**Portable fusion splicer for field crews**

**Who and why**
- Cable crews join single-mode fibres at poles, cabinets and in cellars.
- They need one battery tool that welds two glass fibres end to end, shrinks a protective sleeve over the joint, and checks the line with a power meter and a red fault light.

**Goals**
- Average loss of 0.05 dB or less on standard fibre, whose core may lie 0.6 µm off centre.
- Every joint pulled with 2 N before it leaves the tool.
- Sleeve shrunk within 40 s.
- At least 120 joints with sleeves per charge, one every two minutes.
- A picture of the joint at least 110 mm across corners.
- Battery changed without tools, with under 20 N of finger force. Parts worn by the weld changed with one screwdriver.

**Limits**
- 240 × 160 × 140 mm, closed; 2.5 kg.
- Battery under 100 Wh, for air travel.
- Outdoor dust and breeze; users keep rain off.
- Survives a 0.75 m fall.
- No high voltage within reach while the tool is open.
- Worn on a neck strap; either side takes a 60 N jerk.

**Must fit**
- 125 µm glass; 0.25 and 0.9 mm coatings; 3 mm cord; 2 × 3 mm drop cable.
- Sleeves up to 60 mm long and 6 mm across. A 60 mm sleeve must reach both cord jackets.
- SC, FC and ST plugs with 2.5 mm ferrules.
- 13.5 V, 4 A adapter with a 5.5 × 2.1 mm plug; a USB-A outlet for phones.
- Strap hooks for 20 mm webbing.

**Business**
- 5,000 a year; factory cost aim US$800.
- The maker builds portable test instruments. Its machining holds about 0.02 mm, and people assemble at benches with hand tools.

# The design

## From the loss target to the layout

**1. Align the cores live.** Offset loss is about 4.34 (d/w)² dB, with a mode radius w near 5 µm, so 0.05 dB allows 0.54 µm. Two fixed grooves would be cheaper. But two cores, each 0.6 µm off centre in opposite directions, miss by 1.2 µm and lose 0.25 dB, even in perfect grooves. Our machining holds only 20 µm anyway. So cameras must find the cores and motors must move them.

**2. Give each fibre one direction.** A two-way stage under one fibre would stack two slides and leave two different sides to build. Instead, each V-groove moves along one 45° line, and the second unit is the first turned half round. The two motions are square to each other and correct any offset.

**3. Bend metal, don't slide it.** Each groove stands on a 7075-T6 arm with a neck 0.5 mm thick and 8 mm wide. A cam with 0.4 mm throw pushes the tail 36 mm from the neck. The fibre is 19.8 mm from it, so the groove moves 0.4 × 19.8/36 = 0.22 mm each way. A stepper geared 1:380 gives about 0.09 µm per half step. A bare piezo stack stretches about 0.1 %, so 0.2 mm would need some 200 mm of stack, plus a costly driver. The cost aim settles it.

**4. Look from below, at right angles.** Two microscopes lie at 45° under the joint, with lamps in the cover above. Each looks along one groove's motion and therefore measures only the other's. One camera with a switching mirror would save a sensor but add a moving optical part. The 12 mm lens magnifies twice, so a 1.4 µm pixel covers 0.7 µm of fibre; the centre is fitted over many rows. A cam focuses each barrel by ±0.4 mm.

**5. Hold the coating, feed the glass.** Magnets close a lid with a rubber pad on the coating. The holder rides a carriage on two 3 mm rods, moved ±2 mm by an M3 screw. Sprung feet press the glass into the grooves with 0.13 N, so it can still slide. Cord jackets end 49 mm apart at mid stroke and 53 mm at the outer stops.

**6. Make the arc a service item.** Tungsten electrodes stand with their tips 2 mm apart. A collar on each sets its place, and a cap with two M2 screws clamps it. The screws run in brass inserts because they are undone often. The seat and caps are PPS-GF40, for heat and insulation. A glazed tray under the arc catches offcuts. Two Hall switches in the deck, 36 mm apart and each under its own magnet, forbid the arc unless the cover is shut; a single one would have nothing behind it if it failed. The processor reads the first. The second works a transistor on the main board, which cuts the inverter's supply without the processor. The processor also reads the supply behind that transistor, and refuses the arc when it disagrees with the first switch.

## Fitting it into the case

**7. Put the oven across the back.** Its housing is 24 mm deep. Along one side it would widen the 141 mm case to 165 mm, over the limit. A 62 mm aluminium trough with a 36 W film heater takes the sleeve. A PPS liner separates it from the polycarbonate housing.

**8. Use nine cells.** A joint costs about 36 W × 40 s + 6 W × 120 s + 15 W × 2 s = 2.2 kJ. Nine 18650 cells (11.1 V, 7.8 Ah) hold 87 Wh, or 312 kJ: 142 joints. Six cells give about 95. Twelve hold 115 Wh, over the limit. The pack slides in from the front under the screen. A button on the right swings a hook out of it, and a sprung pin pushes it 10 mm out.

**9. Let the screen set the width.** A 4.3 inch panel shows only 109 mm, and a 7 inch one is about 165 mm wide. A 5 inch panel, 120.7 mm wide, fits the 131 mm body.

**10. Cast the frame, wrap it in rubber.** The body is A380 with walls about 3 mm thick. It carries the splicing bed, screen and hinges, and spreads heat, so there is no fan to draw in dust. A TPU base and guard stand 8 to 9 mm beyond its front and rear ends at the corners, where a fall lands hardest. The wind cover closes over the joint and opens forward to 125°.

## Making

- **Body:** die-cast with four slides, which form its outer walls and their openings, then drilled, tapped and painted.
- **Covers, chassis, battery case, keys, oven parts, armour:** injection moulded; 5,000 sets a year carry the moulds. Rigid walls are drafted and bosses cored.
- **Bed, carriages:** sawn from aluminium extrusions, so most faces need no milling. This serves the cost aim.
- **Flexures:** milled from plate, with round notches at the neck.
- **Barrels, screws, nuts, cams:** turned.
- **Trough, brackets, insets:** blanked, and bent where needed.
- **Pads and tape:** cut with steel-rule dies.
- **Bought:** six geared steppers, lenses, cameras, zirconia grooves, electrodes, screen, processor module, arc inverter, cells, magnets and optical ports.

## Assembly

1. Fit carriages, flexures, microscopes and motors to the bed; grease the slides.
2. Add the electrode seat. Glue the grooves on a gauge wire, which takes out machining scatter, then fit the holders.
3. Tape screen and window together and set them in the body; add the keys.
4. Screw the bed up under the deck; mount the oven, optical ports and meter keys.
5. Fit the guard and wind cover; lead the lamp wires down through the bed with a slack loop at the hinge.
6. Insert the battery button. Plug the looms into the boards on the chassis, then close the body with it.
7. Add base, port flap and strap brackets; slide in the pack and calibrate.

## Check against the brief

- **Loss 0.05 dB:** to be tested; the 0.09 µm step is well inside 0.54 µm.
- **2 N pull:** the feed drive gives about 2π × 10 N mm × 0.25/0.5 mm = 31 N; coating grip to be tested. The model has no force sensor, so what holds the pull at 2 N has to be worked out.
- **Sleeve in 40 s:** to be tested.
- **120 joints:** 142 calculated, before converter losses; to be tested.
- **Picture:** met, 108 × 63.7 mm visible, 125 mm across corners; 110 needed.
- **Battery change:** no tools. The button takes about 5 N of spring and 4 N of hook friction. Pushing a pack in takes about 11 N against the ejector's spring, plus the contacts and the latch; to be tested against 20 N.
- **Worn parts:** met, two screws per electrode.
- **Size:** met, 210 × 141 × 123 mm of 240 × 160 × 140.
- **Mass:** 2.0 kg estimated; to be weighed.
- **Battery energy:** met, 87 Wh of 100.
- **Dust and breeze:** to be tested. No sealing class is claimed.
- **0.75 m fall:** to be tested. The wind cover is the highest point and has no armour; a rubber edge for it must be designed.
- **High voltage:** missed as long as the cover's skirt can cut the lamp wires, as told below. The two cover switches are to be tested, each with the other one bridged. The second is the weaker: its magnet lies 17.5 mm from the hinge and the cover's rear edge 64.5 mm, so the edge rises 3.7 times as far as the magnet. The switch must let go before a finger fits under the cover.
- **Strap, 60 N:** missed straight outward, else to be tested. A pull along the wall puts about 86 MPa in the bracket's 10 × 0.8 mm tongue; an outward one 60 × 5 × 6/(10 × 0.8²) = 281 MPa, over the 205 MPa or so of annealed 304. The sheet must be thicker or cold-rolled.
- **Fibres and cables:** met for 125 µm glass, by the V-grooves, and for the coatings, which two V horns centre. Cord and drop cable fit their 3 mm channel without side play, so oversize jackets are to be tested.
- **Sleeves:** met for 60 × 6 mm. The lap on each jacket is 3.5 mm at worst, if the sleeve is centred. A fibre without a cord jacket runs straight only in a 3 mm sleeve; in thicker ones it bends slightly at the ends.
- **Power meter, fault light:** an InGaAs diode and a 10 mW red laser are drawn; both to be tested. Class 3R ends at 5 mW, so the laser's class and label must be settled.
- **Plugs, adapter, USB, strap hooks:** plugs met by two ports for 2.5 mm ferrules in a 25 × 11 mm well. The USB and adapter openings are drawn; their sockets belong to the main board and aren't in the model yet. The strap rings open 13.4 × 7.1 mm, too narrow for the webbing itself, so a hook that fits must be chosen.
- **Cost:** not costed; the US$800 aim needs a priced parts list. Cams instead of piezos, sawn extrusions and two identical alignment units serve it.

Also open: the trough stays hot after the lid opens, so the lid carries a hot-surface label, 24 × 10 mm, which faces the user when the lid stands open. Whether a fingertip can touch the trough is to be tested. The focus slides depend on their grease, whose drag in the cold is to be measured. The lamp wires must keep to their path beside the electrode, or the cover's skirt will shear them. A cut end could carry the arc's voltage to the boards, so before release clips must hold both ends of the loop. This need is missed. The clips' places between the skirt, the grommet and the left holder's lid have to be worked out, and so has the free wire that the cover's 125° takes up. Then repeated opening and shutting must show that the loop's free middle stays clear of the skirt. The model doesn't have the clips yet.

design.py (build123d, millimetres) builds the pieces and their assembly, and ends with product, the parts list, where each made piece names the folder of its shop programs. Its other words: bodies: what moves as one, the first standing still; joins: how the copies of a body hold; joints: a tree, each at 0 in the pose drawn; stops: copies that meet at the end of a range; couples: gears, screws, belts and cables; followers: pushed along until they touch; springs: their two ends; cables: drawn only; order: each copy with the way it comes from, and how far; show: about six seconds of the product at work; limbs: a latch, tab or flap that bends as part of its piece; yearly: how many are made in a year; spec: the ratings, loads, sizes and flows of such a product; tools: tool points with their payload. Part 1 of 3:

FILE: design.py
"""Portable core-alignment fibre fusion splicer with a sleeve oven."""
from functools import cache
from math import cos, radians, sin, sqrt, tan

from build123d import *


SIDES = (1, -1)
PLAN, SIDE, FACE = Plane.XY, Plane.YZ, Plane.XZ
UP, DOWN = (0, 0, 1), (0, 0, -1)
ADD, CUT, KEEP = Mode.ADD, Mode.SUBTRACT, Mode.INTERSECT
ON = (Align.CENTER, Align.CENTER, Align.MIN)
UNDER = (Align.CENTER, Align.CENTER, Align.MAX)
DRAFT, PILOT = 1, 1.85  # pilot: cored for a 2.2 tapping screw
SHUT_OFF, ROOT_R = 3, 1  # lean of an edge where the mould's halves shut on each other, and radius inside the corner of 2 mm walls
PIN_D, PIN_PRESS, PIN_SLIP, PIN_RUN = 2, 1.98, 2.02, 2.1  # dowel, and its tight, locating and running holes
PITCH = {2: 0.4, 2.5: 0.45, 3: 0.5, 5: 0.8}

# Body
HALF, FRONT, REAR, SOLE, DECK = 65.5, -95, 98, 7, 94
FRONT_R, REAR_R = 15, 10
WALL, WALL_DRAFT, DECK_T = 2.5, 0.7, 3
SLOPE, BROW, STEP_Y = 13, 70, -4
SCREEN = Plane((0, FRONT, BROW), x_dir=(1, 0, 0), z_dir=(0, -sin(radians(SLOPE)), cos(radians(SLOPE))))
RIM, LEDGE_TOP, LEDGE_UNDER, GLASS_T, TAPE_T = 2.3, -1.8, -3.8, 1.1, 0.5
OPENING, OPENING_Z = (-60.6, 60.6, -81.7, -7.1), 65  # room for the screen, x and y at its floor
LIT_W, LIT_FROM, LIT_TO = 108, 22.8, 86.5
SCREEN_TO, SCREEN_GAP, WINDOW_TO = 89.2, 0.2, 90.5  # up the slope: the screen's rear edge, its room to the lip, the window's rear edge
KEY_X, KEY_AT, KEY_SIZE = (-36, -12, 12, 36), 9, (16, 8)
METER_X, METER_Y, METER_Z, METER_SIZE = (-20.4, -6.8, 6.8, 20.4), -85.45, 52.8, (11, 5.4)
SWITCH_H, KEY_FLANGE, KEY_TRAVEL, KEY_PLAY = 5, 1.2, 0.25, 0.3
HINGE_Y, HINGE_Z, EAR_X, KNUCKLE_X, COVER_SWING = -2.5, 99, 61.5, (51, 58.5), 125
WING = [(76, DECK), (91, 104)]
FLAP_Y, FLAP_Z, FLAP_SIZE = -55.5, 53.5, (54, 21)
USB_Y, JACK_Y, PORT_Y, PORT_Z, TETHER_Y = -72.5, -40, (-56, -43), 56.5, -31.5
STRAP_Y, STRAP_Z, STRAP_PITCH = 3, 73, 32
WELL, WELL_FLOOR, PORT_THREAD, PORT_BODY = (-62, -37, 51, 62), -58, 3.5, 9  # room for a plug on each optical port: y and z, x of its floor
PORT_NOSE, FERRULE = (4.4, 6.3), (2.5, 7)  # universal nose that enters SC, FC and ST plugs, and their ferrule (IEC 61754)
MAGNET_X, MAGNET_Y = 57, 51
SENSOR_Y = (MAGNET_Y, 15)  # two lid sensors on the right; the second cuts the arc inverter's supply
COVER_MAGNETS = [(-1, MAGNET_Y), *[(1, y) for y in SENSOR_Y]]  # side and y: a catch, and one over each sensor

# Armour
ARMOUR, ARMOUR_GAP, NOSE, TAIL, SEAM, POST = 3, 0.2, -103, 107, 34, 70.7
POST_Y, POST_Z = 71, 64
ARMOUR_SCREWS = {"guard": [(-57, 68.5), (POST_Y, 71)], "base": [(3, 28.5), (POST_Y, 47)]}
NOSE_SCREW_Z = 62

# Battery, chassis and latch
PACK_HALF, PACK_FRONT, PACK_REAR, PACK_SEAM, PACK_TOP = 48.5, -97, -20, 35, 45
PACK_WALL, PACK_LAP, PACK_GATE_X, CELLS_REAR = 1.5, 1, 15, -27.8
CHASSIS_T, BOARD_Z, BOARD_T = 2, 48.2, 1.6
JACK_Z = BOARD_Z + BOARD_T + 6.5
BOARD_SCREWS = [(s * 55, y) for s in SIDES for y in (-84, -17)]
CHASSIS_SCREWS = [(s, y, 11.5) for s in SIDES for y in (-70, 71)]
RAIL_X, RAIL_Y, RAIL_TOP, RIB_X = 44.8, (-89, -32.7), 45.3, 27.6  # rails over the pack's chamfers, and the rib that refuses it the wrong way round
LATCH_X, LATCH_Y, LATCH_Z, LATCH_T, LATCH_SWING, HOOK_X, HOOK_Y, BUTTON_Y = 56.3, -48, 37, 6, 11, 45, -26, -66
PIVOT_D, BUTTON_BACK, BUTTON_SIZE = 7, 61.3, (16, 10)
EJECT_X, EJECT_Z, EJECT_D, EJECT_TRAVEL, EJECT_CLIP, EJECT_POST = 38, 16, 5, 10, -7.9, 7.8  # clip and post: their y
SUPPLY_Y, SUPPLY_Z, SUPPLY_PITCH = 62, 13, 50
VIDEO_Z, MODULE_X, MODULE_Y, MODULE_LIFT, MODULE_T = 12, -14, 11, 1.5, 1.2
MODULE_SCREWS = [(MODULE_X + s * 24, MODULE_Y + t * 16.5) for s in SIDES for t in SIDES]  # Compute Module 4
MODULE_SOCKETS = [(MODULE_X + 2.5, MODULE_Y - t * 16.96) for t in SIDES]

# Splicing module, about the arc; x runs along the fibre, and the second unit is the first turned half round
FIBRE_Y, FIBRE_Z = 33, 102
ARC = Pos(0, FIBRE_Y, FIBRE_Z)
UNITS = [ARC, ARC * Rot(Z=180)]
BED_TOP, BED_T, BED_HALF, BED_LONG = DECK - DECK_T - FIBRE_Z, 4, 54, 36
CHEEK, CHEEK_LOW, STAY, STAY_LOW, STAY_HALF = (15, 19), -58, (41, 44), -40, 14
BED_SCREWS = [(s * 47, t * 22) for s in SIDES for t in SIDES]
SEAT_SCREWS, SEAT_PEGS = [(s * 17, s * 22) for s in SIDES], [(s * 17, -s * 22) for s in SIDES]
LOOM_HOLE, SENSOR_L = (-33, -20), 8
DECK_GROMMET, BED_GROMMET = (8, 6, DECK_T, 1), (9, 7, BED_T, 1)  # hole, bore, panel, flange; the heater's plug is housed after threading, the others pass
STAGE_X, FEED, FEED_Z, ROD_Y, ROD_Z, STAGE_TOP = 30, 2, -31, 6.5, -20, -8
HOLDER_SCREWS, HOLDER_DOWELS = [(-3.5, -5), (3.5, 5)], [(4, -5), (-4, 5)]
HOLDER_TOP, HOLDER_PIN, HOLDER_MAGNETS = -0.2, (9, 3.2), [(s * 9.5, -7.5) for s in SIDES]
CORD_D, PAD_X, JACKET_PAD_X = 3, -11, 4  # channel for 3 mm cord and 2 x 3 drop cable; the pads on coating and jacket, outward of the holder's middle
MOTOR_D, MOTOR_L, MOTOR_EARS, MOTOR_BOSS, SHAFT_L = 15, 17, 10, 10, 10.5
CAM_D, CAM_L, CAM_X, THROW = 9, 8, 13.5, 0.4
ALIGN_AT, NECK, FLEXURE_X, HEAD_X, FOOT_SCREWS = (2.5, -50), -14, (6.5, 14.5), 11, [(-19.5, -21), (-19.5, -42)]
ALIGN_SPRING_Z, TAIL_STOP = -35, (-8.6, -43)  # the tail meets a dowel before a push on the groove overstrains the neck
OPTIC = Plane((0, 0, 0), x_dir=(1, 0, 0), z_dir=(0, 1, -1))  # z: down the microscope's axis
BARREL_D, BARREL, GUIDE, FLANGE, GUIDE_PIN = 9, (15, 55), (23, 35), (40, 42), (6.3, -3.3)
LENS_AT = 15.7  # images the fibre on the sensor at twice its size; set on a reference fibre as it is glued
FOCUS_AT = tuple(OPTIC.from_local_coords((0, 4, FLANGE[1] + CAM_D / 2)))[1:]
GUIDE_FIXINGS = [(0, 26), (0, 32), (3.6, 25.4), (-3.6, 32.6)]  # two screws, and two dowels that aim the microscope
GUIDE_SCREWS, GUIDE_DOWELS = [[tuple(OPTIC.from_local_coords((0, *p)))[1:] for p in GUIDE_FIXINGS[k:k + 2]] for k in (0, 2)]
MOTORS = [(STAY[1], 0, FEED_Z, 0), (CHEEK[1], *ALIGN_AT, 0), (CHEEK[1], *FOCUS_AT, 90)]  # feed, align, focus: place, turn of the ears
GROOVE_X, SEAT_T, PEDESTAL, COLLAR, CAP_SCREW, CAP_GAP = 6, 2, (10, 12, 26.5), (17, 21), (6.8, 19), 0.2
TRAY_WALL, TRAY_FLOOR, LENS_GLASS, PIN_WELL = (12.5, 14), (-12.5, -14), (7, 0.5), (3.4, -4, -8)  # wall: down the microscope's axis
CARRIER_Z, CARRIER_T, CARRIER_SCREW_X, FOOT_LIFT, FOOT_SEAT, LAMP_AT = 5.5, 3, 11.3, 0.8, 15, 15

# Wind cover
COVER_HALF, COVER_REAR, COVER_WALL, AWNING, PANEL_HALF, PANEL_T, CROWN = 63.5, 62, 2, 103.5, 40, 1.3, 0.7
COVER_LINE = [(-5.8, 104.9), (8.5, 117.9, 24), (54, 121, 3), (61.6, 111, 3)]
PANEL_LINE, PANEL_REAR = [*COVER_LINE[:2], (61.5, 121.5, 0.5), (62, 111, 0.5)], 57.5  # runs on over the finger tab
FACET_Z, FACET_ANGLE, INSET_T = 109, 34, 1
FACET = Plane((COVER_HALF - 0.3, 0, FACET_Z), x_dir=(0, 1, 0), z_dir=(sin(radians(FACET_ANGLE)), 0, cos(radians(FACET_ANGLE))))
INSET = [(0, 1.1, 1.1), (57.7, 1.1, 0.7), (53, 16, 11), (22, 14.4, 30), (8.1, 10.3, 10)]

# Oven
OVEN_HALF, OVEN_FRONT, OVEN_REAR, OVEN_SHELF, OVEN_TOP, LID_HALF = 64.5, 71.5, 95.3, 111, 118, 49
SLEEVE_Y, OVEN_PIN, OVEN_KNUCKLE = 83, (75, 114.7), 39
OVEN_SCREW, LINER_PINS, LINER_SCREW = (57, 68), [(77, 101.5), (77, 106.5)], (25, 106.8)
OVEN_MAGNETS = [(x, 91.8) for x in (43, -43, -36.5)]  # two catches, away from the heat, and one for the lid's sensor
TROUGH_L, TROUGH_T, TROUGH_Z, TROUGH_BEND, TROUGH_PIN_X, OVEN_PAD_X = 62, 0.5, 105, 75, 29, 41
LINER_Z, LINER_LIP = 99, (109.3, 110.5)
SLEEVE_Z = TROUGH_Z + TROUGH_T + 1.4  # the anvils: the fibre runs straight through a 3 mm sleeve that lies on the trough's floor
OVEN_BOSSES, OVEN_CEILING = [(s * 30, 91.3) for s in SIDES], OVEN_TOP - 1.6


def outline(points):
    """A polygon; a third number rounds that corner."""
    with BuildSketch() as sketch:
        Polygon(*[p[:2] for p in points], align=None)
        for x, y, r in (p for p in points if len(p) > 2):
            fillet(sketch.vertices().sort_by_distance((x, y, 0))[0], r)
    return sketch.sketch


def rect(x0, x1, y0, y1, *r):
    return [(x0, y0, *r), (x1, y0, *r), (x1, y1, *r), (x0, y1, *r)]


def both(points):
    """An outline from its right half."""
    return points + [(-x, *rest) for x, *rest in reversed(points)]


def disc(x, y, d):
    with BuildSketch() as sketch:
        with Locations((x, y)):
            Circle(d / 2)
    return sketch.sketch


def oval(x, y, w, h):
    with BuildSketch() as sketch:
        with Locations((x, y)):
            SlotOverall(w, h)
    return sketch.sketch


def prism(plane, shape, start, end, taper=0):
    """A sketch on a plane, extruded from start to end; with taper it narrows on the way."""
    with BuildPart() as part:
        add(outline(shape) if isinstance(shape, list) else shape)
        way = Vector(0, 0, end - start)
        extrude(amount=way.length, dir=way.normalized())
        if taper:
            draft(part.faces().sort_by(Axis.Z)[1:-1], Plane((0, 0, 0), z_dir=way), taper)
    return plane.offset(start) * part.part


def pad(*sizes, mode=ADD):
    add(prism(*sizes), mode=mode)


def pocket(*sizes):
    add(prism(*sizes), mode=CUT)


def lug(profile, x0, x1, root, tip):
    """A profile between two planes of x, which draw in from the height of its root to that of its tip."""
    return prism(PLAN, rect(x0, x1, FRONT, REAR), root, tip, 0.6) & prism(SIDE, profile, x0, x1)


def corners(part, where):
    """The sharp edges whose middle lies where asked."""
    normals = {}
    for face in part.faces():
        for edge in face.edges().filter_by(lambda e: where(e @ 0.5)):
            normals.setdefault(edge, []).append(face.normal_at(edge @ 0.5))
    return [edge for edge, pair in normals.items() if pair[0].get_angle(pair[-1]) > 20]


def facing(point, way):
    return Plane(point, z_dir=way).location


def hole(at, along, d, depth, **more):
    return dict(at=tuple(at), along=tuple(along), d=d, depth=depth, **more)


def tapped(at, along, size, depth):
    return hole(at, along, size - PITCH[size], depth + 2 * PITCH[size], tap=size, tap_depth=depth)


def drill(holes):
    with BuildPart() as bores:
        for h in holes:
            r = h.get("ream", h["d"]) / 2
            with Locations(facing(h["at"], h["along"])):
                Cylinder(r, h["depth"], align=ON)
                if "tap" in h:
                    Cylinder(h["tap"] / 2, h["tap_depth"], align=ON)
                if "countersink" in h:
                    Cone(h["countersink"] / 2, r, h["countersink"] / 2 - r, align=ON)
    if holes:
        add(bores.part, mode=CUT)


def brow(y, lift=0):
    """The point of the screen's slope at y, lifted square to it."""
    return y, BROW + (y - FRONT) * tan(radians(SLOPE)) + lift / cos(radians(SLOPE))


def plan(out=0):
    return both([(HALF + out, FRONT - out, FRONT_R + out), (HALF + out, REAR + out, REAR_R + out)])


def pack_section(out=0):
    return both([(PACK_HALF + out, SOLE - out, 8), (PACK_HALF + out, 40 + out / 2, 3), (41, PACK_TOP + out, 3)])


# ---- Body and armour

KEY_BOARD = SCREEN.offset(LEDGE_UNDER - KEY_PLAY - KEY_FLANGE - SWITCH_H - BOARD_T)
KEY_SCREWS = [(s * 24, KEY_AT) for s in SIDES]
BODY_HOLES = [
    *[tapped((s * HALF, y, z), (-s, 0, 0), 2.5, 5.8) for s in SIDES for y, z in sum(ARMOUR_SCREWS.values(), [])],
    *[tapped((s * HALF, STRAP_Y + t * STRAP_PITCH / 2, STRAP_Z), (-s, 0, 0), 2.5, 4.5) for s in SIDES for t in SIDES],
    tapped((0, FRONT, NOSE_SCREW_Z), (0, 1, 0), 2.5, 4.2),
    *[tapped((s * OVEN_SCREW[0], OVEN_SCREW[1], DECK), DOWN, 2.5, 4.2) for s in SIDES],
    *[tapped(KEY_BOARD.from_local_coords((x, y, BOARD_T)), SCREEN.z_dir, 2, 4.5) for x, y in KEY_SCREWS],
    *[hole((WELL_FLOOR, y, PORT_Z), (1, 0, 0), 5.25, 7, tap=6, pitch=0.75, tap_depth=5.2) for y in PORT_Y],
    *[hole((s * HALF, HINGE_Y, HINGE_Z), (-s, 0, 0), 3.1, 5) for s in SIDES],
    *[hole((s * HALF, y, z), (-s, 0, 0), 2.7, 3.5, countersink=5.1) for s, y, z in CHASSIS_SCREWS],
]


@cache
def body_room():
    with BuildPart() as room:
        pad(PLAN, plan(-WALL), SOLE, DECK - DECK_T, WALL_DRAFT)
        fillet(room.faces().sort_by(Axis.Z)[-1].edges(), 1)
        pad(SIDE, [(FRONT, 0), brow(FRONT, LEDGE_UNDER), brow(-6, LEDGE_UNDER), (-3.5, DECK - DECK_T), (-3.5, DECK), (REAR, DECK), (REAR, 0)], -HALF, HALF, mode=KEEP)
        with BuildPart(mode=CUT):  # bosses for the key board
            for x, _ in KEY_SCREWS:
                pad(PLAN, rect(x - 2.6, x + 2.6, -88.6, OPENING[2] - 0.1, 2.5), 72, 58, 1)
            split(bisect_by=KEY_BOARD.offset(BOARD_T))
        for end, taper in ((WELL[2] - 2, 0.5), (82, -SHUT_OFF)):  # round the optical ports
            pocket(PLAN, rect(-HALF, WELL_FLOOR + PORT_THREAD + 0.05, WELL[0] - 2.15, WELL[1] + 2.15, 1), OPENING_Z, end, taper)
    return room.part


def usb_opening(out=0):
    return rect(USB_Y - 7 - out, USB_Y + 7 + out, BOARD_Z + 1.7 - out, BOARD_Z + 9 + out, 1.2 + out)


def button_outline(out=0):
    (w, h), z = BUTTON_SIZE, LATCH_Z + LATCH_T / 2
    return rect(BUTTON_Y - w / 2 - out, BUTTON_Y + w / 2 + out, z - h / 2 - out, z + h / 2 + out, 2.5 + out)


def make_body(drilled=True):
    with BuildPart() as body:
        pad(PLAN, plan(), SOLE, WING[1][1])
        pad(SIDE, [(FRONT, SOLE), brow(FRONT), brow(STEP_Y - 1.5), (STEP_Y, DECK), *WING, (REAR, WING[1][1]), (REAR, SOLE)], -HALF, HALF, mode=KEEP)
        fillet(body.faces().filter_by(lambda f: f.normal_at().dot(SCREEN.z_dir) > 0.999)[0].edges().filter_by(lambda e: e.center().Y < -10), 1.1)
        pocket(PLAN, both([(HALF - 2, WING[0][0] - 2), (HALF - 2, REAR - 2, REAR_R - 2)]), WING[1][1] + 1, DECK, 2)  # the oven stands between the wings
        for s in SIDES:
            pad(SIDE, [(HINGE_Y - 3.5, 89), (HINGE_Y + 5.5, 89), (HINGE_Y + 3.8, HINGE_Z + 3.6, 3.4), (HINGE_Y - 3.3, HINGE_Z + 3.6, 3.3)], s * EAR_X, s * HALF)
            rest = both([(10.5, DECK - 1), (7.5, 100), (5.2, 100.5), (4.6, 103.5, 0.6), (2.6, 103.5, 0.6), (2, FIBRE_Z - 1.5)])
            pad(SIDE, [(FIBRE_Y + y, *more) for y, *more in rest], s * (HALF - 3), s * HALF)
        add(body_room(), mode=CUT)
        with BuildPart(mode=CUT):  # seat of the window
            pad(PLAN, plan(-RIM), 60, DECK)
            pad(SIDE, [brow(FRONT, LEDGE_TOP), brow(-6.1, LEDGE_TOP), (-6.1, DECK), (FRONT, DECK)], -HALF, HALF, mode=KEEP)
        pocket(PLAN, rect(*OPENING, 0.5), OPENING_Z, DECK, -DRAFT)
        pad(SCREEN, rect(-HALF + RIM, HALF - RIM, SCREEN_TO + SCREEN_GAP, WINDOW_TO), LEDGE_UNDER, LEDGE_TOP)  # lip that carries the window's rear edge
        for x in KEY_X:
            pocket(PLAN, oval(x, SCREEN.from_local_coords((0, KEY_AT, -2.8)).Y, KEY_SIZE[0] + 0.5, KEY_SIZE[1] + 0.8), OPENING_Z, DECK, -DRAFT)
        bay = [(x, FIBRE_Y + y, 2) for x, y in both([(42, -27), (42, -14), (51, -14), (51, 14), (42, 14), (42, 27)])]
        pocket(PLAN, bay, DECK - DECK_T, DECK, -2)
        for x, y in BED_SCREWS:
            pocket(PLAN, disc(x, FIBRE_Y + y, 3.4), DECK - DECK_T, DECK, -DRAFT)
        for x, y in OVEN_BOSSES:
            pocket(PLAN, disc(x, y, 2.4), DECK - DECK_T, DECK, -DRAFT)
        pocket(PLAN, disc(-MAGNET_X, MAGNET_Y, 4.1), DECK - 1.5, DECK, -DRAFT)
        for y in SENSOR_Y:
            pocket(PLAN, disc(MAGNET_X, y, 5.1), DECK - DECK_T, DECK, -DRAFT)  # lid sensor
        pocket(PLAN, disc(0, SLEEVE_Y, DECK_GROMMET[0]), DECK - DECK_T, DECK, -DRAFT)  # heater leads
        pad(FACE, both([(29.5, PACK_TOP + 0.4), (27, 57, 2)]), -FRONT, -FRONT + 1.8)
        for x in METER_X:
            pocket(FACE, oval(x, METER_Z, METER_SIZE[0] + 0.7, METER_SIZE[1] + 0.7), -FRONT + 2, -FRONT - 4, 1.5)
        pocket(FACE, both([(PACK_HALF + 0.4, 0), *pack_section(0.4)[1:3]]), -FRONT + 1, -FRONT - 8)
        for s in SIDES:
            pocket(SIDE, rect(-9, 61, 55, 67.5, 6), s * HALF, s * (HALF - 1), 65)  # flute
            pocket(PLAN, [(s * HALF, -70.8), (s * (HALF - 0.5), -70), (s * HALF, -69.2)], SEAM - 2, 42)
        pocket(SIDE, oval(FLAP_Y, FLAP_Z, FLAP_SIZE[0] + 0.6, FLAP_SIZE[1] + 0.6), -HALF, -HALF + 1)
        pocket(SIDE, rect(*WELL, 2), -HALF, WELL_FLOOR, DRAFT)
        pocket(SIDE, usb_opening(), -HALF, -HALF + 4)  # USB-A
        pocket(SIDE, disc(JACK_Y, JACK_Z, 10.5), HALF, HALF - 4)  # 5.5 mm barrel plug
        pocket(SIDE, disc(TETHER_Y, FLAP_Z, 3), -HALF, -HALF + 4)
        pocket(SIDE, button_outline(0.25), HALF, HALF - 4)
        drill(BODY_HOLES * drilled)
    return body.part


def armour_plan(out=0):
    side, nose, tail = HALF + ARMOUR + out, NOSE - out, TAIL + out
    return both([(36, FRONT - ARMOUR - out, 5), (43, nose, 3), (62 + out / 2, nose, 6), (side, -91, 14), (side, 95, 14), (62 + out / 2, tail, 6), (43, tail, 3), (36, REAR + ARMOUR + out, 5)])


def armour_post(s, y, half, low, high):
    pad(PLAN, [(s * x, y + dy) for x, dy in ((HALF + 1, -half - 2), (HALF + ARMOUR, -half - 2), (POST, -half), (POST, half), (HALF + ARMOUR, half + 2), (HALF + 1, half + 2))], low, high)


def screw_seat(place):
    """Clearance hole and counterbore for an M2.5 pan head, 2 outside the body's wall."""
    pocket(Plane(place), disc(0, 0, 2.9), -2.5, 0)
    pocket(Plane(place), disc(0, 0, 5.4), 0, 4)


def armour_screws(name):
    return [facing((s * (HALF + 2), y, z), (s, 0, 0)) for s in SIDES for y, z in ARMOUR_SCREWS[name]]


NOSE_SCREW = facing((0, FRONT - 2, NOSE_SCREW_Z), (0, -1, 0))


@cache
def armour_room():
    return prism(PLAN, plan(ARMOUR_GAP), SOLE - CHASSIS_T, DECK)


def gate_relief():
    """Under the stub of the chassis's sprue"""
    return prism(PLAN, disc(0, 0, 9), FLOOR, FLOOR - 1, 30)

def make_base():
    with BuildPart() as base:
        pad(PLAN, armour_plan(), 0, 60)
        pad(SIDE, [(NOSE - 1, 0), (NOSE - 1, SEAM), (-6, SEAM, 70), (68, 54, 30), (TAIL + 1, 54), (TAIL + 1, 0)], -POST, POST, mode=KEEP)
        fillet(base.faces().sort_by(Axis.Z)[0].edges(), 2.5)
        fillet(base.edges().filter_by(lambda e: e.bounding_box().min.Z > SEAM - 0.1 and e.bounding_box().size.X < 100), 1.2)
        with BuildPart(mode=CUT):  # notches between the corner ribs
            for way, start, count in ((-1, 84, 3), (1, 87, 5)):
                for z in range(8, 8 + 10 * count, 10):
                    pad(SIDE, [(way * y, z + dz) for y, dz in ((start, -0.5), (start + 9, -3.2), (115, -3.6), (115, 3.2), (start + 9, 2.8), (start, 0.5))], -POST, POST)
            pocket(PLAN, plan(ARMOUR + 0.1), 0, 60)
        with BuildPart(mode=CUT):  # the corners draw in toward the floor
            pad(PLAN, rect(-80, 80, -110, 110), 0, 10)
            pocket(PLAN, both([(61.5, NOSE), (HALF + 7, -84), (HALF + 7, 88), (61.5, TAIL)]), 10, 0, 18)
        pocket(FACE, both([(41, 0), (36, 1.5)]), -TAIL, -NOSE)  # the floor stands clear between the runners
        for s in SIDES:
            armour_post(s, POST_Y, 6, 0, POST_Z)
            pad(PLAN, rect(s * HALF, s * (HALF + 1.5), POST_Y - 8, POST_Y + 8), 50, POST_Z)
            armour_post(s, -57, 5.5, 0, SEAM - 1.5)
            for z in (7, 18):
                pad(SIDE, rect(-46, 60, z, z + 6, 1.5), s * (HALF + ARMOUR), s * (HALF + ARMOUR + 1.2), 25)
        add(armour_room(), mode=CUT)
        pocket(FACE, pack_section(2.5), -NOSE + 1, -FRONT + 1.6, 15)
        pocket(FACE, pack_section(0.5), -NOSE, -FRONT - 8)
        pocket(PLAN, rect(-14, 14, -72, -36, 8), 0, SOLE)  # a thumb pushes the pack out
        add(gate_relief(), mode=CUT)
        for place in armour_screws("base"):
            screw_seat(place)
    return base.part


def make_guard():
    corner = Plane((HALF - 3, FRONT - 2, 0), x_dir=(1, 1, 0), z_dir=(1, -1, 0))
    with BuildPart() as guard:
        pad(PLAN, armour_plan(), SEAM, DECK)
        pad(SIDE, [(NOSE - 1, SEAM), (NOSE - 1, 66.8), (*brow(FRONT, -2), 30), (*brow(8, -2), 30), (TAIL + 1, brow(8, -2)[1]), (TAIL + 1, SEAM)], -POST, POST, mode=KEEP)
        fillet(guard.edges().filter_by(lambda e: e.bounding_box().min.Z > 60 and e.bounding_box().size.X < 100), 1.5)
        pocket(SIDE, [(-86, SEAM - 1), (-86, 65, 4), (-56, 66), (-10, 78, 30), (POST_Y - 8, 78.5, 2), (POST_Y - 8, POST_Z + 0.2), (POST_Y + 8, POST_Z + 0.2),
                      (POST_Y + 8, 79, 2), (TAIL + 1, 79), (TAIL + 1, SEAM - 1)], -POST, POST)
        for s in SIDES:
            armour_post(s, POST_Y, 6, POST_Z + 0.2, 90)
            armour_post(s, -57, 4.5, 65.5, 75)
            pocket(FACE, rect(s * 46, s * 57.5, 51.5, 63.5, 1.5), -NOSE, -NOSE - 4, 3)
            pad(FACE, rect(s * 50.5, s * 53, 55, 64, 1), -NOSE - 4.5, -NOSE - 2.2)
            pocket(SIDE, disc(HINGE_Y + 2.5, HINGE_Z - 4, 12), s * HALF, s * POST)
            pocket(PLAN, rect(s * 38, s * 57, -98.6, -97.8), 66.8, 72)
        with BuildPart(mode=CUT):  # outlined pad on each front corner
            pad(corner, rect(-9.5, 9.5, 38, 47, 1), -9, 9)
            pocket(corner, rect(-8.6, 8.6, 38.9, 46.1, 0.5), -9, 9)
            pocket(PLAN, armour_plan(-0.8), SEAM, 50)
            mirror(about=SIDE)
        pad(FACE, disc(0, NOSE_SCREW_Z, 8), -FRONT + 2.5, -FRONT + 4)
        add(armour_room(), mode=CUT)
        pocket(FACE, pack_section(2.5), -NOSE + 1, -FRONT + 1.6, 15)
        pocket(FACE, pack_section(0.5), -NOSE, -FRONT - 8)
        pocket(FACE, both([(30, PACK_TOP), (27.2, 57.2, 2)]), -NOSE, -FRONT)
        for place in [*armour_screws("guard"), NOSE_SCREW]:
            screw_seat(place)
    return guard.part


def nail_room():
    """Under the flap's free end"""
    return prism(SIDE, rect(FRONT, USB_Y - 7.2, SEAM, BROW), -HALF + 1, -HALF - 0.8)


def make_port_flap():
    with BuildPart() as flap:
        pad(SIDE, oval(FLAP_Y, FLAP_Z, *FLAP_SIZE), -HALF + 1, -HALF - 2)
        fillet(flap.faces().sort_by(Axis.X)[0].edges(), 1.2)
        pocket(SIDE, rect(-50, -40, FLAP_Z - 11, FLAP_Z - 8.5, 1), -HALF - 1, -HALF - 2)  # notch
        add(nail_room(), mode=CUT)
        pad(SIDE, disc(TETHER_Y, FLAP_Z, 3), -HALF + 1, -HALF + 3.2)
        pad(SIDE, disc(TETHER_Y, FLAP_Z, 4), -HALF + 3.2, -HALF + 5.2, 20)  # barb
        pad(SIDE, usb_opening(0.1), -HALF + 1, -HALF + 2.6)  # hollow plug, 0.2 tight
        pocket(SIDE, usb_opening(-0.9), -HALF + 1, -HALF + 2.6)
    return flap.part


STRAP_T, STRAP_RISE, STRAP_BEND, CURL_R, CURL_DROP, RING_WIRE = 0.8, 3, 60, 1, 11, 1.6
BRIDGE, STRAP_END, STRAP_HOLE, CURL_HALF = 10, 19.5, 2.8, 5


def strap_outline(end, drop):
    return both([(CURL_HALF, -drop), (CURL_HALF, -6, 1), (7.5, -3.5, 1), (end, -3.5, 3), (end, 3.5, 3), (8, 3.5, 1), (5, 2, 3)])


def make_strap_bracket():
    """About the middle between its screws: y up, z away from the wall."""
    run, lap = STRAP_RISE / tan(radians(STRAP_BEND)), STRAP_T * tan(radians(STRAP_BEND / 2))
    with BuildPart() as bracket:
        pad(FACE, both([(BRIDGE - lap, STRAP_RISE, STRAP_T), (BRIDGE + run - lap, 0, 2 * STRAP_T), (STRAP_END + 1, 0), (STRAP_END + 1, STRAP_T),
                        (BRIDGE + run, STRAP_T, STRAP_T), (BRIDGE, STRAP_RISE + STRAP_T, 2 * STRAP_T)]), -CURL_DROP, CURL_DROP)
        pad(PLAN, strap_outline(STRAP_END, CURL_DROP), 0, 5, mode=KEEP)
        with BuildSketch(SIDE.offset(-CURL_HALF)):
            with Locations((-CURL_DROP, STRAP_RISE - CURL_R)):
                Circle(CURL_R + STRAP_T)
                Circle(CURL_R, mode=CUT)
                Rectangle(3, 3, align=Align.MIN, mode=CUT)
        extrude(amount=2 * CURL_HALF)
        for s in SIDES:
            pocket(PLAN, disc(s * STRAP_PITCH / 2, 0, STRAP_HOLE), 0, STRAP_T)
    return bracket.part


RING_BACK, RING_CORNER, RING_R, RING_GAP = 5.3, 2.2, 7.5, 0.2


def make_strap_ring():
    """A D of spring wire whose ends meet inside the bracket's curl."""
    with BuildPart() as ring:
        with BuildLine() as path:
            back = Line((RING_GAP, 0), (RING_BACK, 0))
            corner = JernArc(back @ 1, back % 1, RING_CORNER, -90)
            bow = JernArc(corner @ 1, corner % 1, RING_R, -180)
            corner = JernArc(bow @ 1, bow % 1, RING_CORNER, -90)
            Line(corner @ 1, (-RING_GAP, 0))
        with BuildSketch(SIDE.offset(RING_GAP)):
            Circle(RING_WIRE / 2)
        sweep(path=path.wire())
    return ring.part


HINGE_PLATE, HINGE_BORE = [(-3.5, 3.5, 3.4), (-3.5, -2, 4), (0, -9, 1.5), (3.5, -2, 4), (3.5, 3.5, 3.4)], 3.2


def make_hinge_plate():
    with BuildPart() as plate:
        pad(PLAN, HINGE_PLATE, 0, STRAP_T)
        Hole(HINGE_BORE / 2)
    return plate.part


# ---- Screen and keys, on the screen's plane

WINDOW = both([(HALF - RIM - 0.3, 2.9, 13.5), (HALF - RIM - 0.3, WINDOW_TO, 1)])
LIT, KEY_HOLE = rect(-LIT_W / 2, LIT_W / 2, LIT_FROM, LIT_TO, 0.5), [v + 0.4 for v in KEY_SIZE]


def make_window():
    with BuildPart() as window:
        pad(PLAN, WINDOW, 0, GLASS_T)
        for x in KEY_X:
            pocket(PLAN, oval(x, KEY_AT, *KEY_HOLE), 0, GLASS_T)
    return window.part


def make_window_tape():
    with BuildPart() as tape:
        pad(PLAN, WINDOW, 0, TAPE_T)
        pocket(PLAN, LIT, 0, TAPE_T)
        for x in KEY_X:
            pocket(PLAN, oval(x, KEY_AT, *KEY_HOLE), 0, TAPE_T)
    return tape.part


def make_screen():
    return prism(PLAN, rect(-60.35, 60.35, 13.4, SCREEN_TO), -3, 0)  # the standard 5 inch panel, 120.7 x 75.8


def key(size, height, flange):
    """Stands on the switch's button; cored out on both sides of the web that presses it."""
    w, h = size
    with BuildPart() as cap:
        pad(PLAN, oval(0, 0, w, h), KEY_FLANGE, height, 0.5)
        fillet(cap.faces().sort_by(Axis.Z)[-1].edges(), 0.8)
        pad(PLAN, oval(0, 0, w + flange[0], h + flange[1]), 0, KEY_FLANGE)
        with BuildPart(mode=CUT):
            pad(PLAN, oval(0, 0, w - 2.6, h - 2.6), 0, height - 1.5, DRAFT)
            pocket(FACE, both([(0.6, 0), (0.7, height)]), -h, h)
    return cap.part


def make_key():
    with BuildPart() as cap:
        add(key(KEY_SIZE, KEY_FLANGE + KEY_PLAY - LEDGE_UNDER + 1.2, (2.6, 0.4)))
        for s in SIDES:  # legs, which stop on the board
            pad(PLAN, rect(s * 6.8, s * 8, -1.2, 1.2), 0, KEY_TRAVEL + 0.2 - SWITCH_H, 0.6)
    return cap.part


def make_meter_key():
    return key(METER_SIZE, 7.6, (0.8, 2.4))


def make_switch():
    with BuildPart() as switch:
        Box(6, 6, 3.5, align=ON)
        with GridLocations(7.5, 4.5, 2, 2):
            Box(1.5, 0.7, 0.3, align=ON)
        pocket(PLAN, disc(0, 0, 3.7), 2.2, 3.5)
    return switch.part


def make_switch_button():
    with BuildPart() as button:
        pad(PLAN, disc(0, 0, 3.5), 2.7, SWITCH_H)
        chamfer(button.edges().sort_by(Axis.Z)[-1], 0.15)
    return button.part


KEY_BOARD_OUTLINE, KEY_LEAD = rect(-50, 50, 4.2, 17.5), (46.4, 10.9)


def make_key_board():
    with BuildPart() as board:
        pad(PLAN, KEY_BOARD_OUTLINE, 0, BOARD_T)
        for x, y in KEY_SCREWS:
            pocket(PLAN, disc(x, y, 2.2), 0, BOARD_T)
    return board.part


BOARD_OUTLINE = [(52, -90), (61, -82), (61, -11), (-61, -11), (-61, -34), (-55, -34), (-54, -35), (-54, -63.6), (-55, -64.6), (-61, -64.6), (-61, -82), (-52, -90)]
SOCKETS = {  # where the looms plug into the main board
    **{f"Motor-{k}": (x, -15.5) for k, x in enumerate((46, 35, 24, -46, -35, -24), 1)},
    "Heater-1": (-14.5, -25.5), "Thermistor": (-23, -50), "Arc supply-1": (12, -25.5), "Link": (0, -43.5), "Oven sensor-1": (-11, -43.5), "Lid sensor-1": (11, -43.5), "Lid sensor-2": (48, -30),
    "Lamps": (-27, -38.5), "Meter port-1": (-37, -56), "Locator port-1": (-37, -38.5), "Key board-1": (48, -68.5)}
VIDEO_OUTLINE = rect(-56, 28, -12, 46)
VIDEO_SOCKETS = {"Camera-1": (-11.7, 39), "Camera-2": (-49, 16), "Screen-1": (21, 18), "Link": (-49, -4)}


def make_main_board():
    with BuildPart() as board:
        pad(PLAN, BOARD_OUTLINE, 0, BOARD_T)
        for x, y in BOARD_SCREWS:
            pocket(PLAN, disc(x, y, 2.7), 0, BOARD_T)
        for x in BLADES:
            pocket(PLAN, disc(x, BLADE_Y, 2), 0, BOARD_T)
    return board.part


def make_video_board():
    with BuildPart() as board:
        pad(PLAN, VIDEO_OUTLINE, 0, BOARD_T)
        for x, y in MODULE_SCREWS:
            pocket(PLAN, disc(x, y, 2.7), 0, BOARD_T)
    return board.part


def make_processor():
    with BuildPart() as module:
        pad(PLAN, rect(-27.5, 27.5, -20, 20, 3), 0, MODULE_T)
        pad(PLAN, rect(-16, 16, -9, 9), MODULE_T, 3.5)
        pad(PLAN, rect(-18, 18, -15, 15), 3.5, 11)
        for y in range(-12, 13, 4):
            pocket(PLAN, rect(-18, 18, y - 1.4, y + 1.4), 5.5, 11)
        for x, y in MODULE_SCREWS:
            pocket(PLAN, disc(x - MODULE_X, y - MODULE_Y, 2.5), 0, MODULE_T)
    return module.part


# ---- Chassis, battery and latch

CHASSIS_HOLES = [*[hole((s * (HALF - WALL - 0.3), y, z), (-s, 0, 0), 1.9, 7.8) for s, y, z in CHASSIS_SCREWS],
                 hole((EJECT_X, PACK_REAR - 0.25, EJECT_Z), (0, 1, 0), EJECT_D + 0.2, 34)]
BAY_WALL, FLOOR = PACK_HALF + 2.3, SOLE - CHASSIS_T
TOWERS = [*[(x, y, 3.4, BOARD_Z, BOARD_Z - 9) for x, y in BOARD_SCREWS], (LATCH_X, LATCH_Y, 4.6, LATCH_Z, LATCH_Z - 2)]  # place, radius, height, cored to
BOSSES = [*[(s * SUPPLY_PITCH / 2, SUPPLY_Y, SUPPLY_Z) for s in SIDES], *[(*at, VIDEO_Z) for at in MODULE_SCREWS]]  # place and height


def tower_core(x, y, r, top):
    return prism(PLAN, oval(x * 0.98, y, 2 * r - 0.6, 2 * r - 2.8), FLOOR, top, 0.6)


def rail_length():
    """The ends of the rails, and of the room under them."""
    lean = lambda z: (LATCH_Z - z) * tan(radians(SHUT_OFF)) - 0.25
    return prism(SIDE, [(RAIL_Y[0] - lean(0), 0), (RAIL_Y[1] + lean(0), 0), (RAIL_Y[1] + lean(BOARD_Z), BOARD_Z), (RAIL_Y[0] - lean(BOARD_Z), BOARD_Z)], -HALF, HALF)


def rail_core(s):
    """The room under a rail: 0.4 over the pack's chamfer, and flared at the mouth."""
    under = prism(FACE, both([(55, -10), (55, 35.8), (41, PACK_TOP + 0.5)]), 20, 100)
    flare = under.rotate(Axis((0, RAIL_Y[0] + 5, PACK_TOP), (1, 0, 0)), -14)
    blade = [(RAIL_X - (RAIL_TOP - FLOOR) * tan(radians(SHUT_OFF)), FLOOR), (PACK_HALF + 0.45, FLOOR), (PACK_HALF + 0.09, RAIL_TOP), (RAIL_X, RAIL_TOP)]
    with BuildPart() as room:
        pad(FACE, [(s * x, z) for x, z in blade], 20, 100)
        add((under + flare) & rail_length(), mode=KEEP)
        fillet(corners(room.part, lambda p: abs(p.X) > PACK_HALF and p.Z > PACK_SEAM), ROOT_R)
    return room.part


def make_chassis(drilled=True):
    """Closes the body from below, guides the pack and carries the boards"""
    with BuildPart() as chassis:
        pad(PLAN, plan(), FLOOR, SOLE)
        pad(PLAN, rect(-BAY_WALL, BAY_WALL, PACK_REAR - 0.25, PACK_REAR + 2.15), SOLE, BOARD_Z - 1.2, 0.5)
        for x, y, r, top, _ in TOWERS:
            s = x / abs(x)
            pad(PLAN, [(s * (PACK_HALF + 0.3), y - r), (x + s * r, y - r, r - 0.1), (x + s * r, y + r, r - 0.1), (s * (PACK_HALF + 0.3), y + r)], SOLE, top, 0.6)
        for s in SIDES:
            pad(PLAN, rect(s * (PACK_HALF + 0.1), s * BAY_WALL, RAIL_Y[1] - 1, PACK_REAR + 1), SOLE, PACK_SEAM, 0.5)
            add(prism(PLAN, rect(s * RAIL_X, s * BAY_WALL, FRONT, PACK_REAR), SOLE, RAIL_TOP, 0.5) & rail_length())
        outside_bay = lambda p: RAIL_Y[0] < p.Y and abs(p.X) < HALF - WALL and (abs(p.X) > BAY_WALL - 1 or p.Y > PACK_REAR + 1)
        fillet(corners(chassis.part, lambda p: outside_bay(p) and SOLE + 1 < p.Z < PACK_SEAM - 1), ROOT_R)
        pad(PLAN, rect(EJECT_X - 5.5, EJECT_X + 5.5, EJECT_POST - 0.05, EJECT_POST + 3), SOLE, EJECT_Z + 5, 0.5)
        for x, y, top in BOSSES:
            pad(PLAN, disc(x, y, 5), SOLE, top, DRAFT)
        fillet(corners(chassis.part, lambda p: FLOOR < p.Z < SOLE + 0.1 and p.Y < REAR - REAR_R and (outside_bay(p) or abs(p.X) < 1 and p.Y > RAIL_Y[1])), ROOT_R)
        add([*[tower_core(x, y, r, hollow) for x, y, r, _, hollow in TOWERS], *map(rail_core, SIDES)], mode=CUT)
        pocket(FACE, both([(PACK_GATE_X + 5, PACK_SEAM - 2.5, 2), (PACK_GATE_X + 5.3, BOARD_Z)]), 10, 25)  # clear of the plug, and of the gate marks on the pack
        pad(PLAN, rect(RIB_X - 1, RIB_X + 1, RAIL_Y[0], PACK_REAR + 1, 0.9), SOLE, SOLE + 1.6, DRAFT)
        for x, y in BOARD_SCREWS:
            pocket(PLAN, disc(x, y, PILOT), BOARD_Z, BOARD_Z - 7, 0.5)
        pad(PLAN, disc(LATCH_X, LATCH_Y, PIVOT_D), LATCH_Z, BOARD_Z - 1.5, 0.5)
        pocket(PLAN, disc(LATCH_X, LATCH_Y, 2.6), BOARD_Z - 1.5, LATCH_Z, 0.5)
        for s, y, z in CHASSIS_SCREWS:
            pad(PLAN, rect(s * 53.5, s * (HALF - WALL - 0.2), y - 2.7, y + 2.7), SOLE, z + 3, DRAFT)
        for x, y, top in BOSSES:
            pocket(PLAN, disc(x, y, PILOT), top, FLOOR + 1, 0.5)
        pocket(PLAN, rect(-14, 14, -72, -36, 8), FLOOR, SOLE)
        drill(CHASSIS_HOLES * drilled)
    return chassis.part


EJECT_NOSE, EJECT_L, CLIP_T, CLIP_GROOVE = PACK_REAR - 0.18, 42, 0.7, (4, 0.8)  # groove for DIN 6799
CLIP_AT = EJECT_CLIP - EJECT_NOSE


def make_ejector():
    """Keeps the pack against the hook, and throws it out when the hook lets go"""
    with BuildPart() as pin:
        add(make_round(EJECT_D, EJECT_L))
        pocket(PLAN, disc(0, 0, EJECT_D) - disc(0, 0, CLIP_GROOVE[0]), CLIP_AT, CLIP_AT + CLIP_GROOVE[1])
    return pin.part


def make_clip():
    with BuildPart() as clip:
        add(make_round(9, CLIP_T, CLIP_GROOVE[0]))
        pocket(PLAN, both([(1.7, 0), (1.7, -1.2), (2.6, -5)]), 0, CLIP_T)
    return clip.part


def hook_face(x, off=0):
    """A point of the hook's face, which is square to the line from the pivot: a pull doesn't open it, and it lets go without pushing the pack in."""
    middle = (HOOK_X + PACK_HALF) / 2
    return x, HOOK_Y + off + (x - middle) * (LATCH_X - middle) / (HOOK_Y - LATCH_Y)


def pack_plan(out=0):
    return rect(-PACK_HALF - out, PACK_HALF + out, PACK_FRONT - out, PACK_REAR + out, 2.5 + out)


def case_form(out=0):
    with BuildPart() as form:
        pad(PLAN, pack_plan(out), PACK_SEAM, SOLE - out, 0.6)
        pad(FACE, both([(PACK_HALF - 0.2 + out, SOLE - out, 8.5 + out), (PACK_HALF + 0.4 + out, 50)]), 10, 100, mode=KEEP)
        if out:
            fillet(corners(form.part, lambda p: p.Z < PACK_SEAM - 15), PACK_WALL / 2)
        else:  # clears the root of the bay's rear wall
            pad(SIDE, [(NOSE, SOLE), (PACK_REAR - 0.3, SOLE, 1.5 * PACK_WALL), (PACK_REAR + 2, 50), (NOSE, 50)], -HALF, HALF, mode=KEEP)
        with BuildPart(mode=CUT) as groove:  # takes the rib
            pad(PLAN, rect(RIB_X - 1.5 + out, RIB_X + 1.5 - out, RAIL_Y[0] - 1 + out, 0), SOLE - 1, SOLE + 2 - out, 3)
            fillet(corners(groove.part, lambda p: p.Z > SOLE), PACK_WALL / 2 - out)
        if out:
            fillet(corners(form.part, lambda p: p.Z < PACK_SEAM - 15 and p.Y < PACK_REAR - 5), PACK_WALL / 2)
    return form.part


def lid_form(out=0):
    with BuildPart() as form:
        pad(PLAN, pack_plan(out), PACK_SEAM, PACK_TOP + out, DRAFT)
        pad(FACE, both([(PACK_HALF + 1, 30), (PACK_HALF + 1, 39.2 + 1.2 * out), (41, PACK_TOP + out + 0.1)]), 10, 100, mode=KEEP)
        if out:
            fillet(corners(form.part, lambda p: p.Z > PACK_SEAM + 1), PACK_WALL / 2)
        inner, front, gap = HOOK_X - 0.5 + out, HOOK_Y - 8 + out, 0.35 - 1.1 * out
        pocket(PLAN, [(inner, front), (52, front), hook_face(52, gap), hook_face(inner, gap)], PACK_TOP, LATCH_Z - 0.5 + out, DRAFT)  # catch
    return form.part


def make_battery_case():
    with BuildPart() as case:
        add(case_form())
        add(case_form(-PACK_WALL), mode=CUT)
        pocket(PLAN, pack_plan(-0.65), PACK_SEAM - PACK_LAP, PACK_SEAM)  # rebate, cemented to the lid
        for y in range(-66, -40, 5):
            pocket(PLAN, oval(0, y, 22, 2), SOLE, SOLE + 0.5)  # thumb grip
    return case.part


SOCKET_NOTCH = both([(10 + 12 * tan(radians(SHUT_OFF)), PACK_SEAM - 5), (10, PACK_SEAM + 7)])  # takes the socket


def make_battery_lid():
    with BuildPart() as lid:
        add(lid_form())
        pad(PLAN, pack_plan(-0.7), PACK_SEAM - PACK_LAP, PACK_SEAM)
        pocket(PLAN, pack_plan(-PACK_WALL), PACK_SEAM - PACK_LAP, PACK_SEAM)
        add(lid_form(-PACK_WALL), mode=CUT)
        pocket(FACE, SOCKET_NOTCH, -PACK_REAR - 1, -PACK_REAR + 2.5)
    return lid.part


def make_cells():
    """Nine 18650 cells, five below and four above, with their protection board"""
    d, low = 18.4, SOLE + PACK_WALL
    with BuildPart() as cells:
        with BuildSketch(FACE.offset(1.6 - CELLS_REAR)):
            with Locations(*[(k * d / 2, low + d / 2 + k % 2 * 15.8) for k in range(-4, 5)]):
                Circle(d / 2 - 0.01)
        extrude(amount=65)
        pad(FACE, rect(-38, 38, 14, 34), -CELLS_REAR, 1.6 - CELLS_REAR)
    return cells.part


BLADES, BLADE_Y, BLADE_Z = (-6, 0, 6), PACK_REAR + 3.4, PACK_SEAM + 3.5


def make_pack_socket():
    with BuildPart() as socket:
        pad(PLAN, rect(-10, 10, PACK_REAR - 7, PACK_REAR), PACK_SEAM, PACK_SEAM + 7)
        for x in BLADES:
            pocket(FACE, rect(x - 0.4, x + 0.4, BLADE_Z - 2.5, BLADE_Z + 2.5), -PACK_REAR, -PACK_REAR + 6.2)
            pocket(FACE, rect(x - 1.6, x + 1.6, BLADE_Z - 3.2, BLADE_Z + 3.2), -PACK_REAR, -PACK_REAR + 1.2, 45)
    return socket.part

def make_pack_plug():
    with BuildPart() as plug:
        pad(PLAN, rect(-10, 10, PACK_REAR + 0.3, PACK_REAR + 6.5), PACK_SEAM, BOARD_Z)
        for x in BLADES:
            pad(SIDE, [(PACK_REAR + 1, BLADE_Z - 2), (PACK_REAR + 1, BLADE_Z + 2), (PACK_REAR - 5.5, BLADE_Z + 2, 1.5), (PACK_REAR - 5.5, BLADE_Z - 2, 1.5)], x - 0.4, x + 0.4)
    return plug.part


LATCH_SPRING = (BAY_WALL - 0.28, 58.6, BUTTON_Y, LATCH_Z + LATCH_T / 2)  # from x, to x, y, z
LATCH_HOLES = [hole((56.6, *LATCH_SPRING[2:]), (1, 0, 0), 4.2, 2)]
LATCH_NOSE, HUB_WALL = 2, 1.5
BUTTON_TRAVEL = round((LATCH_Y - BUTTON_Y) * sin(radians(LATCH_SWING)) + (BUTTON_BACK - LATCH_NOSE - LATCH_X) * (1 - cos(radians(LATCH_SWING))), 2)


def make_latch(drilled=True):
    """A rocker: the button pushes its nose in, its hook comes out of the pack; in a fall the rail's end backs the hook"""
    stop, back, tail = BAY_WALL - 0.26, RAIL_Y[1] - 0.1, BUTTON_Y - 6
    with BuildPart() as latch:
        pad(PLAN, [(stop, back - 3), (stop, back), (PACK_HALF + 0.1, back), hook_face(HOOK_X, -0.9), hook_face(HOOK_X), hook_face(50), (54.4, HOOK_Y + 1.4, 2), (55, back - 3), (58.8, LATCH_Y),
                   (59, BUTTON_Y + 4), (60, BUTTON_Y), (59, tail), (55.1, tail), (55.1, tail + 1.5), (56.6, tail + 3), (56.6, BUTTON_Y + 3), (54.4, LATCH_Y)], LATCH_Z, LATCH_Z + LATCH_T, 0.5)
        pad(PLAN, disc(BUTTON_BACK - LATCH_NOSE, BUTTON_Y, 2 * LATCH_NOSE), LATCH_Z, LATCH_Z + LATCH_T, 0.5)
        pad(PLAN, disc(LATCH_X, LATCH_Y, PIVOT_D + 2 * HUB_WALL), LATCH_Z, BOARD_Z - 0.3, 0.5)
        pocket(PLAN, disc(LATCH_X, LATCH_Y, PIVOT_D + 0.25), LATCH_Z, BOARD_Z, 0.5)
        pocket(PLAN, disc(51.5, HOOK_Y - 2.6, 2.4), LATCH_Z + LATCH_T, LATCH_Z + 1.5, DRAFT)
        drill(LATCH_HOLES * drilled)
    return latch.part


def make_latch_button():
    """Goes into its window from inside, and stays in the body when the chassis is taken out"""
    with BuildPart() as button:
        pad(SIDE, button_outline(), BUTTON_BACK, HALF + ARMOUR, 0.5)
        fillet(button.faces().sort_by(Axis.X)[-1].edges(), 1)
        pad(SIDE, button_outline(1.2), BUTTON_BACK, BUTTON_BACK + 1.2)
        with BuildPart(mode=CUT) as hollow:
            pad(SIDE, button_outline(-1.5), BUTTON_BACK, HALF + ARMOUR - 1.8, DRAFT)
            pocket(PLAN, [(BUTTON_BACK, BUTTON_Y - 0.8), (BUTTON_BACK, BUTTON_Y + 0.8), (POST, BUTTON_Y + 0.95), (POST, BUTTON_Y - 0.95)], SEAM, PACK_TOP)
            fillet(corners(hollow.part, lambda p: p.X > BUTTON_BACK + 1), 0.75)
    return button.part


def make_arc_supply():
    with BuildPart() as supply:
        pad(PLAN, rect(-21, 21, -13, 13, 2), 0, 18)
        pad(PLAN, oval(0, 0, SUPPLY_PITCH + 7, 8), 0, 1.5)
        for s in SIDES:
            pocket(PLAN, disc(s * SUPPLY_PITCH / 2, 0, 2.4), 0, 1.5)
    return supply.part


def make_optical_port():
    """Screwed in from behind; the ferrule stops at the diode's focus"""
    tip = PORT_THREAD + PORT_NOSE[1]
    with BuildPart() as port:
        Cylinder(3, PORT_THREAD, align=ON)
        Cylinder(3.75, PORT_BODY, align=UNDER)
        Cylinder(PORT_NOSE[0] / 2, tip, align=ON)
        pocket(PLAN, disc(0, 0, FERRULE[0]), tip, tip - FERRULE[1])
        chamfer(port.faces().sort_by(Axis.Z)[-1].edges(), 0.3)
    return port.part


# ---- Splicing module, under the wind cover
# The carriages find home on their stops and the cams by the cameras, without home sensors, and there is no work lamp
# Rods, feed screws, cams and the barrels' slides are greased with a PFPE instrument grease, which doesn't fog the lenses

BED_UNDER = BED_TOP - BED_T
BED_SECTION = both([(CHEEK[0], BED_UNDER), (CHEEK[0], CHEEK_LOW), (CHEEK[1], CHEEK_LOW), (CHEEK[1], BED_UNDER), (STAY[0], BED_UNDER), (STAY[0], STAY_LOW),
                    (STAY[1], STAY_LOW), (STAY[1], BED_UNDER), (BED_HALF, BED_UNDER), (BED_HALF, BED_TOP)])
BED_WINDOWS = [(0, 2 * CHEEK[0], 52), *[(s * STAGE_X, 19, 25) for s in SIDES]]  # middle, width, length
BED_CORNER = 2.1
MOTOR_EAR_PLACES = [(x, y + t * MOTOR_EARS * cos(radians(turn)), z + t * MOTOR_EARS * sin(radians(turn))) for x, y, z, turn in MOTORS for t in SIDES]
BED_HOLES = [h for s in SIDES for h in (
    *[hole((s * x, s * y, z), (-s, 0, 0), MOTOR_BOSS + 0.1, 4.5) for x, y, z, _ in MOTORS],
    *[tapped((s * x, s * y, z), (-s, 0, 0), 2, 5) for x, y, z in MOTOR_EAR_PLACES],
    *[hole((s * STAY[1], t * ROD_Y, ROD_Z), (-s, 0, 0), 2.8, 31, ream=2.98) for t in SIDES],
    *[hole((s * CHEEK[1], s * y, z), (-s, 0, 0), d, 4.5) for d, places in ((2.7, FOOT_SCREWS), (2.4, GUIDE_SCREWS)) for y, z in places],
    *[hole((s * CHEEK[1], s * y, z), (-s, 0, 0), 1.85, 5.5, ream=PIN_PRESS) for y, z in [*GUIDE_DOWELS, TAIL_STOP]],
    hole((s * CHEEK[1], 0, FEED_Z), (-s, 0, 0), 3.1, 4.5))]
BED_TOP_HOLES = [*[tapped((x, y, BED_TOP), DOWN, 3, 5) for x, y in BED_SCREWS], *[tapped((x, y, BED_TOP), DOWN, 2, 5) for x, y in SEAT_SCREWS],
                 *[hole((x, y, BED_TOP), DOWN, PIN_RUN, 3.5) for x, y in SEAT_PEGS], hole((*LOOM_HOLE, BED_TOP), DOWN, BED_GROMMET[0], 4.5)]


def make_bed():
    """A length of extrusion: the cheeks carry the aligners and microscopes, the stays the feed motors"""
    with BuildPart() as bed:
        pad(FACE, BED_SECTION, -BED_LONG, BED_LONG)
        for x, w, l in BED_WINDOWS:
            pocket(PLAN, rect(x - w / 2, x + w / 2, -l / 2, l / 2, BED_CORNER), BED_UNDER, BED_TOP)
        for s in SIDES:
            for t in SIDES:
                pocket(PLAN, rect(s * STAY[0], s * STAY[1], t * STAY_HALF, t * BED_LONG), STAY_LOW, BED_UNDER)
        drill(BED_HOLES + BED_TOP_HOLES)
    return bed.part


def make_motor():
    """Its face lies on z = 0, the shaft points to +z."""
    with BuildPart() as motor:
        Cylinder(MOTOR_D / 2, MOTOR_L, align=UNDER)
        pad(PLAN, oval(0, 0, 2 * MOTOR_EARS + 5, 5), -1, 0)
        Cylinder(MOTOR_BOSS / 2, 1, align=ON)
        pocket(PLAN, disc(0, 0, 3.05), -3, 1)
        for s in SIDES:
            pocket(PLAN, disc(s * MOTOR_EARS, 0, 2.2), -1, 0)
    return motor.part
